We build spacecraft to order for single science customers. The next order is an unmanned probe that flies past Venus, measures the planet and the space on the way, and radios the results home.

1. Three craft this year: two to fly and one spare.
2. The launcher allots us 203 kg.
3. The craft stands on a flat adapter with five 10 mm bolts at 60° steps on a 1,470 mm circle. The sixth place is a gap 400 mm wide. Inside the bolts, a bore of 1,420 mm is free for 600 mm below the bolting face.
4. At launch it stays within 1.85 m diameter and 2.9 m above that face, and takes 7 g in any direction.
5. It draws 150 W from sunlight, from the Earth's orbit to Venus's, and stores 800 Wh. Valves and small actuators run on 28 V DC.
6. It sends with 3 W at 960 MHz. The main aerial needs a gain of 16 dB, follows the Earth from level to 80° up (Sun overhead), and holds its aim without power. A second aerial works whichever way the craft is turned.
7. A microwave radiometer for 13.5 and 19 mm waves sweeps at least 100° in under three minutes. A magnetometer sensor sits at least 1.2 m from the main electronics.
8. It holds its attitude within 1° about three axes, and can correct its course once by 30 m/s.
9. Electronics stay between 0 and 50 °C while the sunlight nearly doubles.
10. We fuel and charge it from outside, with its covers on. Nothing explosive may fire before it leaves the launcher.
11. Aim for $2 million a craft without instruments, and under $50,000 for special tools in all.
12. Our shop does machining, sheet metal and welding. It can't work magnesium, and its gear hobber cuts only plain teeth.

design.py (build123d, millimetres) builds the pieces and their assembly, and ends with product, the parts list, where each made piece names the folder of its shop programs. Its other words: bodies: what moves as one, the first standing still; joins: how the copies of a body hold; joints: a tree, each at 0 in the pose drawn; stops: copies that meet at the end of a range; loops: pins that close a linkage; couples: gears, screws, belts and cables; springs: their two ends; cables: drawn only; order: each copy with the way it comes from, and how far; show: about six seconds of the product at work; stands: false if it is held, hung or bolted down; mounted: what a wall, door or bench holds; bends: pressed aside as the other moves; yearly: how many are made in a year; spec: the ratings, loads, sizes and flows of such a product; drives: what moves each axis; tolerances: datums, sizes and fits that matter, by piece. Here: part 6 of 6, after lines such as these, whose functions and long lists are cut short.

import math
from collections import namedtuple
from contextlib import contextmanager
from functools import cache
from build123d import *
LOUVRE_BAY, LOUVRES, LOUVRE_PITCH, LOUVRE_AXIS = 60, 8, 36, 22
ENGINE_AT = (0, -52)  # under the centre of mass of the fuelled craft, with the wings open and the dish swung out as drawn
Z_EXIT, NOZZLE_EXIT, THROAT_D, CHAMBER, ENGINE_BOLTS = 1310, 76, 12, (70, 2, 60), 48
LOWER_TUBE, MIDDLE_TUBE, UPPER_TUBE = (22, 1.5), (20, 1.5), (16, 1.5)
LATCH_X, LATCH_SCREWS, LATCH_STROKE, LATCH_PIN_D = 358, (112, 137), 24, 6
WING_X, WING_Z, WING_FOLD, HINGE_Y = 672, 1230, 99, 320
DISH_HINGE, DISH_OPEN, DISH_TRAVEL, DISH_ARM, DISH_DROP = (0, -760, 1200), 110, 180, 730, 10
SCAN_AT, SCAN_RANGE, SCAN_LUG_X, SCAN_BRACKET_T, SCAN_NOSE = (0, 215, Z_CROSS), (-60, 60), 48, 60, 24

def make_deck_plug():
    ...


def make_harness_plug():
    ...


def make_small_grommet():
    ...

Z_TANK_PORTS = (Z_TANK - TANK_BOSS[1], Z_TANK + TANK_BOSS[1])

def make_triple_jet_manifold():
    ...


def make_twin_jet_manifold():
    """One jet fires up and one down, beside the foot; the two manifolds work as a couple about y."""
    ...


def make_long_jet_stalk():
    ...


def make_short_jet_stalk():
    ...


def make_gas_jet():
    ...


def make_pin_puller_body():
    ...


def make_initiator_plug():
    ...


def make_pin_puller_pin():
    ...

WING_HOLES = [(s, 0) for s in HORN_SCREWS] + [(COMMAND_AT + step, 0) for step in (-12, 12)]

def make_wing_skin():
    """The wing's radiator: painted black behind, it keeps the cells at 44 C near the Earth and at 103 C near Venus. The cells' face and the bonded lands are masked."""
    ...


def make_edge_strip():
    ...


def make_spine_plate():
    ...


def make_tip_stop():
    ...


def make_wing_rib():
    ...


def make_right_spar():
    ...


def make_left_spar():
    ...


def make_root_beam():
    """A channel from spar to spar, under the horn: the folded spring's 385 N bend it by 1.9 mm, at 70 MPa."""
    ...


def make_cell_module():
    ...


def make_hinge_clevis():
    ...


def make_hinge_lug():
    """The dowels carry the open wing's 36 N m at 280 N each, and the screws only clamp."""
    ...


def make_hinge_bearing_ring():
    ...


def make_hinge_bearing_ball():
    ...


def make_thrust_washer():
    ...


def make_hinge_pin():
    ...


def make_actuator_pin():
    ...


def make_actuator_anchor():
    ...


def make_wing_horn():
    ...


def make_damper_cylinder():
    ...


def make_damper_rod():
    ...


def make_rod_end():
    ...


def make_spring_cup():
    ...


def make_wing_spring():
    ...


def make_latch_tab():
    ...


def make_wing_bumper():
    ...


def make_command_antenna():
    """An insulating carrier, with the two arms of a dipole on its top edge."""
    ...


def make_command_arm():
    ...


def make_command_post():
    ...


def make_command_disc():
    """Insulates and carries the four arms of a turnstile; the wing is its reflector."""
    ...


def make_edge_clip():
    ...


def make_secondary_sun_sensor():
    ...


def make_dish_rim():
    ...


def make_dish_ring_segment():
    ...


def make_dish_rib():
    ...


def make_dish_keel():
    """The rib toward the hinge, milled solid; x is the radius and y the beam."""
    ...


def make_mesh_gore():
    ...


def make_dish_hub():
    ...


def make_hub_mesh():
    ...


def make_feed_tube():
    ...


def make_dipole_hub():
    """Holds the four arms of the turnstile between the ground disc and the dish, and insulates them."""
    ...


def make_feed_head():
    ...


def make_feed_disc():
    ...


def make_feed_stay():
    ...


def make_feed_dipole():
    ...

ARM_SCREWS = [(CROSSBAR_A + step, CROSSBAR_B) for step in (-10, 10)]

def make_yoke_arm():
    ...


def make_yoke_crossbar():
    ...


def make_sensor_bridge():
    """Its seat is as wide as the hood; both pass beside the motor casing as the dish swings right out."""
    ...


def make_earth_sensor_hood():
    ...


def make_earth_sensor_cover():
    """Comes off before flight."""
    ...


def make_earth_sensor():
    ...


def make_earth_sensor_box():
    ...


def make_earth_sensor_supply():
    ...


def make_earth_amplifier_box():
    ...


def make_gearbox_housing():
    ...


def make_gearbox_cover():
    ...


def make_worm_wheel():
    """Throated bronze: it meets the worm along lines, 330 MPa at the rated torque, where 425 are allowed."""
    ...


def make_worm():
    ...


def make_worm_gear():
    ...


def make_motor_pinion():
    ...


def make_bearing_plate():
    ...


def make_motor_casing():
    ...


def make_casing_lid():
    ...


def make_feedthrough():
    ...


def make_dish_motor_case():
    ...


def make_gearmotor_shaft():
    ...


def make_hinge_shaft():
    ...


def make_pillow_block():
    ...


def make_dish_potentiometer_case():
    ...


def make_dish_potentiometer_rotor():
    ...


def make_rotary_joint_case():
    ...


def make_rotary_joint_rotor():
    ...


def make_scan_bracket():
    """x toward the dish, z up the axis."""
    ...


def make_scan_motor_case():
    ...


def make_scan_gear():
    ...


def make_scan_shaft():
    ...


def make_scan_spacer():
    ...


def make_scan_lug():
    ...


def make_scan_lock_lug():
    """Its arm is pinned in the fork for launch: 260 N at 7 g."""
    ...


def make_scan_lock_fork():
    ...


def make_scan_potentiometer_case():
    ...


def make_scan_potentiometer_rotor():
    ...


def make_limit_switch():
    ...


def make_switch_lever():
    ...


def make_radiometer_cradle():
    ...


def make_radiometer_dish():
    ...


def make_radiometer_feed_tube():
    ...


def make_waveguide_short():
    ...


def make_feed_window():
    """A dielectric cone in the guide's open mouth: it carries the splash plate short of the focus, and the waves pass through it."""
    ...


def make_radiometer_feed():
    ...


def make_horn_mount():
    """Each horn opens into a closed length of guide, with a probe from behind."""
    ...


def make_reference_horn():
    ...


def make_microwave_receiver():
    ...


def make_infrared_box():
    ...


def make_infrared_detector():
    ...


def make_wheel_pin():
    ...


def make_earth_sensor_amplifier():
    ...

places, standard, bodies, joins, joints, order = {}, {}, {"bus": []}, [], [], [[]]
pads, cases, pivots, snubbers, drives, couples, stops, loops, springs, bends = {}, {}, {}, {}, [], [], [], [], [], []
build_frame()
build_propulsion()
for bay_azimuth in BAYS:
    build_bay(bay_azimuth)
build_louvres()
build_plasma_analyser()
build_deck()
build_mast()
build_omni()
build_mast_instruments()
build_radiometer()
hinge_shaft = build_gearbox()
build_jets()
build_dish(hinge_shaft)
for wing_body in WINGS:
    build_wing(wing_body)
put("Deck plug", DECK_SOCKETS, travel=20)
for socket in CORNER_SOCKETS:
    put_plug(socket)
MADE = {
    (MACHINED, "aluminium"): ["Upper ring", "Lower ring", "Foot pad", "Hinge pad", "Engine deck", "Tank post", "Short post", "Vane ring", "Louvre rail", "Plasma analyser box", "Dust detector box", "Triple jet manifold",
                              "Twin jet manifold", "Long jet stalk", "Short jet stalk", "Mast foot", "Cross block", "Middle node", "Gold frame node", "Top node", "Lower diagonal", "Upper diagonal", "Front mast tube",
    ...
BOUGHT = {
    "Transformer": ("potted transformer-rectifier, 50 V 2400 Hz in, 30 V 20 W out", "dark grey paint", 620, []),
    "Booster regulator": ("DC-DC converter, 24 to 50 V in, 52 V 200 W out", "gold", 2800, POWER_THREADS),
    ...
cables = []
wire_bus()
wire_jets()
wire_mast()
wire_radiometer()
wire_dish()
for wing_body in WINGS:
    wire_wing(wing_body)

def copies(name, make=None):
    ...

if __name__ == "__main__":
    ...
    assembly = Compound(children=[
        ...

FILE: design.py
        *copies("Pin puller body", make_pin_puller_body),  # Pin puller body
        *copies("Pin puller pin", make_pin_puller_pin),  # Pin puller pin
        *copies("Initiator plug", make_initiator_plug),  # Initiator plug
        *copies("Scan bracket", make_scan_bracket),  # Scan bracket
        *copies("Scan shaft", make_scan_shaft),  # Scan shaft
        *copies("Scan spacer", make_scan_spacer),  # Scan spacer
        *copies("Scan gear", make_scan_gear),  # Scan gear
        *copies("Scan potentiometer case", make_scan_potentiometer_case),  # Scan potentiometer case
        *copies("Scan potentiometer rotor", make_scan_potentiometer_rotor),  # Scan potentiometer rotor
        *copies("Scan motor case", make_scan_motor_case),  # Scan motor case
        *copies("Scan motor shaft", make_gearmotor_shaft),  # Scan motor shaft
        *copies("Motor pinion", make_motor_pinion),  # Motor pinion
        *copies("Limit switch", make_limit_switch),  # Limit switch
        *copies("Switch lever", make_switch_lever),  # Switch lever
        *copies("Scan lug", make_scan_lug),  # Scan lug
        *copies("Scan lock lug", make_scan_lock_lug),  # Scan lock lug
        *copies("Scan lock fork", make_scan_lock_fork),  # Scan lock fork
        *copies("Radiometer cradle", make_radiometer_cradle),  # Radiometer cradle
        *copies("Microwave receiver", make_microwave_receiver),  # Microwave receiver
        *copies("Infrared radiometer box", make_infrared_box),  # Infrared radiometer box
        *copies("Infrared detector", make_infrared_detector),  # Infrared detector
        *copies("Small grommet", make_small_grommet),  # Small grommet
        *copies("Reference horn", make_reference_horn),  # Reference horn
        *copies("Radiometer dish", make_radiometer_dish),  # Radiometer dish
        *copies("Radiometer feed tube", make_radiometer_feed_tube),  # Radiometer feed tube
        *copies("Waveguide short", make_waveguide_short),  # Waveguide short
        *copies("Feed window", make_feed_window),  # Feed window
        *copies("Horn mount", make_horn_mount),  # Horn mount
        *copies("Radiometer feed", make_radiometer_feed),  # Radiometer feed
        *copies("Pillow block", make_pillow_block),  # Pillow block
        *copies("Gearbox housing", make_gearbox_housing),  # Gearbox housing
        *copies("Hinge shaft", make_hinge_shaft),  # Hinge shaft
        *copies("Worm wheel", make_worm_wheel),  # Worm wheel
        *copies("Wheel pin", make_wheel_pin),  # Wheel pin
        *copies("Worm", make_worm),  # Worm
        *copies("Bearing plate", make_bearing_plate),  # Bearing plate
        *copies("Worm drive gear", make_worm_gear),  # Worm drive gear
        *copies("Motor casing", make_motor_casing),  # Motor casing
        *copies("Dish motor case", make_dish_motor_case),  # Dish motor case
        *copies("Dish motor shaft", make_gearmotor_shaft),  # Dish motor shaft
        *copies("Casing lid", make_casing_lid),  # Casing lid
        *copies("Feedthrough", make_feedthrough),  # Feedthrough
        *copies("Gearbox cover", make_gearbox_cover),  # Gearbox cover
        *copies("Dish potentiometer case", make_dish_potentiometer_case),  # Dish potentiometer case
        *copies("Dish potentiometer rotor", make_dish_potentiometer_rotor),  # Dish potentiometer rotor
        *copies("Rotary joint case", make_rotary_joint_case),  # Rotary joint case
        *copies("Rotary joint rotor", make_rotary_joint_rotor),  # Rotary joint rotor
        *copies("Triple jet manifold", make_triple_jet_manifold),  # Triple jet manifold
        *copies("Long jet stalk", make_long_jet_stalk),  # Long jet stalk
        *copies("Gas jet", make_gas_jet),  # Gas jet
        *copies("Twin jet manifold", make_twin_jet_manifold),  # Twin jet manifold
        *copies("Short jet stalk", make_short_jet_stalk),  # Short jet stalk
        *copies("Yoke arm", make_yoke_arm),  # Yoke arm
        *copies("Earth amplifier box", make_earth_amplifier_box),  # Earth amplifier box
        *copies("Earth sensor amplifier", make_earth_sensor_amplifier),  # Earth sensor amplifier
        *copies("Sensor bridge", make_sensor_bridge),  # Sensor bridge
        *copies("Earth sensor", make_earth_sensor),  # Earth sensor
        *copies("Earth sensor hood", make_earth_sensor_hood),  # Earth sensor hood
        *copies("Earth sensor supply", make_earth_sensor_supply),  # Earth sensor supply
        *copies("Earth sensor box", make_earth_sensor_box),  # Earth sensor box
        *copies("Earth sensor cover", make_earth_sensor_cover),  # Earth sensor cover
        *copies("Dish rim", make_dish_rim),  # Dish rim
        *copies("Dish keel", make_dish_keel),  # Dish keel
        *copies("Dish rib", make_dish_rib),  # Dish rib
        *copies("Dish hub", make_dish_hub),  # Dish hub
        *copies("Dish ring segment", make_dish_ring_segment),  # Dish ring segment
        *copies("Hub mesh", make_hub_mesh),  # Hub mesh
        *copies("Mesh gore", make_mesh_gore),  # Mesh gore
        *copies("Feed tube", make_feed_tube),  # Feed tube
        *copies("Dipole hub", make_dipole_hub),  # Dipole hub
        *copies("Feed dipole", make_feed_dipole),  # Feed dipole
        *copies("Feed head", make_feed_head),  # Feed head
        *copies("Feed disc", make_feed_disc),  # Feed disc
        *copies("Feed stay", make_feed_stay),  # Feed stay
        *copies("Yoke crossbar", make_yoke_crossbar),  # Yoke crossbar
        *copies("Hinge clevis", make_hinge_clevis),  # Hinge clevis
        *copies("Wing damper cylinder", make_damper_cylinder),  # Wing damper cylinder
        *copies("Wing damper rod", make_damper_rod),  # Wing damper rod
        *copies("Wing spring", make_wing_spring),  # Wing spring
        *copies("Spring cup", make_spring_cup),  # Spring cup
        *copies("Actuator rod end", make_rod_end),  # Actuator rod end
        *copies("Actuator anchor", make_actuator_anchor),  # Actuator anchor
        *copies("Actuator pin", make_actuator_pin),  # Actuator pin
        *copies("Hinge pin", make_hinge_pin),  # Hinge pin
        *copies("Wing skin", make_wing_skin),  # Wing skin
        *copies("Right spar", make_right_spar),  # Right spar
        *copies("Left spar", make_left_spar),  # Left spar
        *copies("Wing rib", make_wing_rib),  # Wing rib
        *copies("Wing root beam", make_root_beam),  # Wing root beam
        *copies("Hinge lug", make_hinge_lug),  # Hinge lug
        *copies("Hinge bearing ring", make_hinge_bearing_ring),  # Hinge bearing ring
        *copies("Hinge bearing ball", make_hinge_bearing_ball),  # Hinge bearing ball
        *copies("Thrust washer", make_thrust_washer),  # Thrust washer
        *copies("Edge strip", make_edge_strip),  # Edge strip
        *copies("Tip stop", make_tip_stop),  # Tip stop
        *copies("Spine plate", make_spine_plate),  # Spine plate
        *copies("Solar cell module", make_cell_module),  # Solar cell module
        *copies("Wing bumper", make_wing_bumper),  # Wing bumper
        *copies("Edge clip", make_edge_clip),  # Edge clip
        *copies("Wing horn", make_wing_horn),  # Wing horn
        *copies("Latch tab", make_latch_tab),  # Latch tab
        *copies("Command antenna", make_command_antenna),  # Command antenna
        *copies("Command antenna post", make_command_post),  # Command antenna post
        *copies("Command antenna disc", make_command_disc),  # Command antenna disc
        *copies("Command antenna arm", make_command_arm),  # Command antenna arm
        *copies("Secondary Sun sensor", make_secondary_sun_sensor),  # Secondary Sun sensor
        *copies("Harness plug", make_harness_plug),  # Harness plug
        *copies("Deck plug", make_deck_plug),  # Deck plug
        *copies("Bearing 3201 inner ring"),  # Bearing 3201 inner ring
        *copies("Bearing 3201 outer ring"),  # Bearing 3201 outer ring
        *copies("Bearing 6002 inner ring"),  # Bearing 6002 inner ring
        *copies("Bearing 6002 outer ring"),  # Bearing 6002 outer ring
        *copies("Bearing 626 inner ring"),  # Bearing 626 inner ring
        *copies("Bearing 626 outer ring"),  # Bearing 626 outer ring
        *copies("Bearing 6000 inner ring"),  # Bearing 6000 inner ring
        *copies("Bearing 6000 outer ring"),  # Bearing 6000 outer ring
        *copies("Button screw M3x10, thread lock"),  # Button screw M3x10, thread lock
        *copies("Button screw M3x5, thread lock"),  # Button screw M3x5, thread lock
        *copies("Button screw M3x8, thread lock"),  # Button screw M3x8, thread lock
        *copies("Button screw M4x10, thread lock"),  # Button screw M4x10, thread lock
        *copies("Button screw M4x12, thread lock"),  # Button screw M4x12, thread lock
        *copies("Button screw M4x14, thread lock"),  # Button screw M4x14, thread lock
        *copies("Button screw M4x35, thread lock"),  # Button screw M4x35, thread lock
        *copies("Button screw M4x8, thread lock"),  # Button screw M4x8, thread lock
        *copies("Button screw M5x12, thread lock"),  # Button screw M5x12, thread lock
        *copies("Button screw M5x8, thread lock"),  # Button screw M5x8, thread lock
        *copies("Button screw M6x12, thread lock"),  # Button screw M6x12, thread lock
        *copies("Cap screw M3x10, thread lock"),  # Cap screw M3x10, thread lock
        *copies("Cap screw M3x12, thread lock"),  # Cap screw M3x12, thread lock
        *copies("Cap screw M3x16, thread lock"),  # Cap screw M3x16, thread lock
        *copies("Cap screw M3x25, thread lock"),  # Cap screw M3x25, thread lock
        *copies("Cap screw M3x8, thread lock"),  # Cap screw M3x8, thread lock
        *copies("Cap screw M4x12, thread lock"),  # Cap screw M4x12, thread lock
        *copies("Cap screw M4x25, thread lock"),  # Cap screw M4x25, thread lock
        *copies("Cap screw M4x30, thread lock"),  # Cap screw M4x30, thread lock
        *copies("Cap screw M4x35, thread lock"),  # Cap screw M4x35, thread lock
        *copies("Cap screw M4x40, thread lock"),  # Cap screw M4x40, thread lock
        *copies("Cap screw M4x50, thread lock"),  # Cap screw M4x50, thread lock
        *copies("Cap screw M5x10, thread lock"),  # Cap screw M5x10, thread lock
        *copies("Cap screw M5x16, thread lock"),  # Cap screw M5x16, thread lock
        *copies("Cap screw M5x25, thread lock"),  # Cap screw M5x25, thread lock
        *copies("Cap screw M5x30, thread lock"),  # Cap screw M5x30, thread lock
        *copies("Cap screw M6x16, thread lock"),  # Cap screw M6x16, thread lock
        *copies("Cap screw M6x25, thread lock"),  # Cap screw M6x25, thread lock
        *copies("Cap screw M6x30, thread lock"),  # Cap screw M6x30, thread lock
        *copies("Cap screw M8x16, thread lock"),  # Cap screw M8x16, thread lock
        *copies("Cap screw M8x75, thread lock"),  # Cap screw M8x75, thread lock
        *copies("Countersunk screw M4x12, thread lock"),  # Countersunk screw M4x12, thread lock
        *copies("Countersunk screw M4x14, thread lock"),  # Countersunk screw M4x14, thread lock
        *copies("Countersunk screw M6x25, thread lock"),  # Countersunk screw M6x25, thread lock
        *copies("Countersunk screw M6x30, thread lock"),  # Countersunk screw M6x30, thread lock
        *copies("Cross pin 3x20"),  # Cross pin 3x20
        *copies("Cross pin 3x24"),  # Cross pin 3x24
        *copies("Cross pin 5x36"),  # Cross pin 5x36
        *copies("Dowel 4x16"),  # Dowel 4x16
        *copies("Nut M3, thread lock"),  # Nut M3, thread lock
        *copies("Nut M5, thread lock"),  # Nut M5, thread lock
        *copies("Pin clip 5"),  # Pin clip 5
        *copies("Pin clip 6"),  # Pin clip 6
        *copies("Rivet 3x1.9"),  # Rivet 3x1.9
        *copies("Rivet 3x14"),  # Rivet 3x14
        *copies("Rivet 3x2"),  # Rivet 3x2
        *copies("Rivet 3x7"),  # Rivet 3x7
        *copies("Set screw M3x4, thread lock"),  # Set screw M3x4, thread lock
        *copies("Set screw M3x6, thread lock"),  # Set screw M3x6, thread lock
        *copies("Set screw M5x10, thread lock"),  # Set screw M5x10, thread lock
        *copies("Shaft seal"),  # Shaft seal
        *copies("Stud M4x20"),  # Stud M4x20
    ])

pieces = {name: {"folder": name.lower().replace(" ", "_"), "material": material, "finish": finish} for (material, finish), names in MADE.items() for name in names}
pieces |= {name: {"bought": what, "finish": finish, "grams": grams, "threads": threads} for name, (what, finish, grams, threads) in BOUGHT.items()}
pieces |= {name: {"bought": what} | ({"finish": "stainless steel"} if "screw" in name or name.startswith(("Nut", "Stud", "Pin clip")) else {}) for name, (what, _) in standard.items()}  # no zinc: it sublimes in a vacuum
for soft in ("Tank bladder", "Large grommet", "Small grommet", "Latch snubber"):
    pieces[soft]["material"] = "rubber"
pieces["Switch lever"]["flexible"] = True
for size in (LOWER_TUBE, MIDDLE_TUBE, UPPER_TUBE):
    pieces[f"Lacing {size[0]}"]["material"] = "fabric"
pieces["Rivet 3x7"]["finish"] = pieces["Rivet 3x14"]["finish"] = "brass"
LATCHES = [joint["name"] for joint in joints if joint["name"].endswith("latch")]

product = {
    "name": "Venus flyby spacecraft probe",
    "yearly": 3,  # two flight craft and a spare
    "pieces": pieces,
    "bodies": bodies,
    "joins": joins,
    "joints": joints,
    "stops": stops,
    "loops": loops,
    "couples": couples,
    "springs": springs,
    "bends": bends,
    "drives": drives,
    "cables": cables,
    "order": order[0],
    # These dowel and cross-pin holes are reamed through both pieces, as is the bought worm wheel's with its shaft; the other dowels meet a hole and a slot
    "tolerances": {"together": [["Foot pad", "Hinge clevis"], ["Hinge pad", "Pillow block"], ["Hinge pad", "Gearbox housing"],
                                ["Hinge lug", "Right spar"], ["Hinge lug", "Left spar"], ["Yoke arm", "Sensor bridge"], ["Polished case", "Plasma inlet horn"],
                                ["Hinge shaft", "Yoke arm"], ["Worm", "Worm drive gear"], ["Scan shaft", "Scan gear"], ["Scan shaft", "Scan lug"], ["Scan shaft", "Scan lock lug"]]},
    "stands": False,
    "mounted": [pad for corner, pad in pads.items() if corner != -90],  # on the launch adapter or a ground stand
    "show": [
        {"move": {"right wing": WING_FOLD, "left wing": WING_FOLD, "dish hinge": DISH_OPEN}, "seconds": 1.5},
        {"move": {latch: LATCH_STROKE for latch in LATCHES}, "seconds": 0.2},
        {"move": {latch: 0 for latch in LATCHES}, "seconds": 0.2},
        {"move": {"right wing": 0, "left wing": 0}, "seconds": 1.5},
        {"move": {"dish hinge": 0}, "seconds": 1.2},
        {"move": {f"jet vane {k + 1}": 25 for k in range(4)} | {f"louvre {k + 1}": 90 for k in range(LOUVRES)}, "seconds": 0.6},
        {"move": {"radiometer scan": SCAN_RANGE[0], "dish hinge": -30} | {f"jet vane {k + 1}": 0 for k in range(4)}, "seconds": 0.8},
        {"move": {"radiometer scan": SCAN_RANGE[1]}, "seconds": 1},
        {"move": {"radiometer scan": 0, "dish hinge": 0}, "seconds": 0.6},
    ],
    "spec": {"grams": 203000, "size": [4690, None, 3760], "volts": 28, "watts": 150, "loads": [{"in": "Tank half-1", "bar": 16}, {"joint": "dish hinge", "newton_metres": 52}],
             "flows": [{"of": "hydrazine", "bar": 16, "in": [0, 0, Z_TANK_PORTS[0] + 5], "out": [*ENGINE_AT, Z_EXIT + 5], "bore": 2.5}]},
}
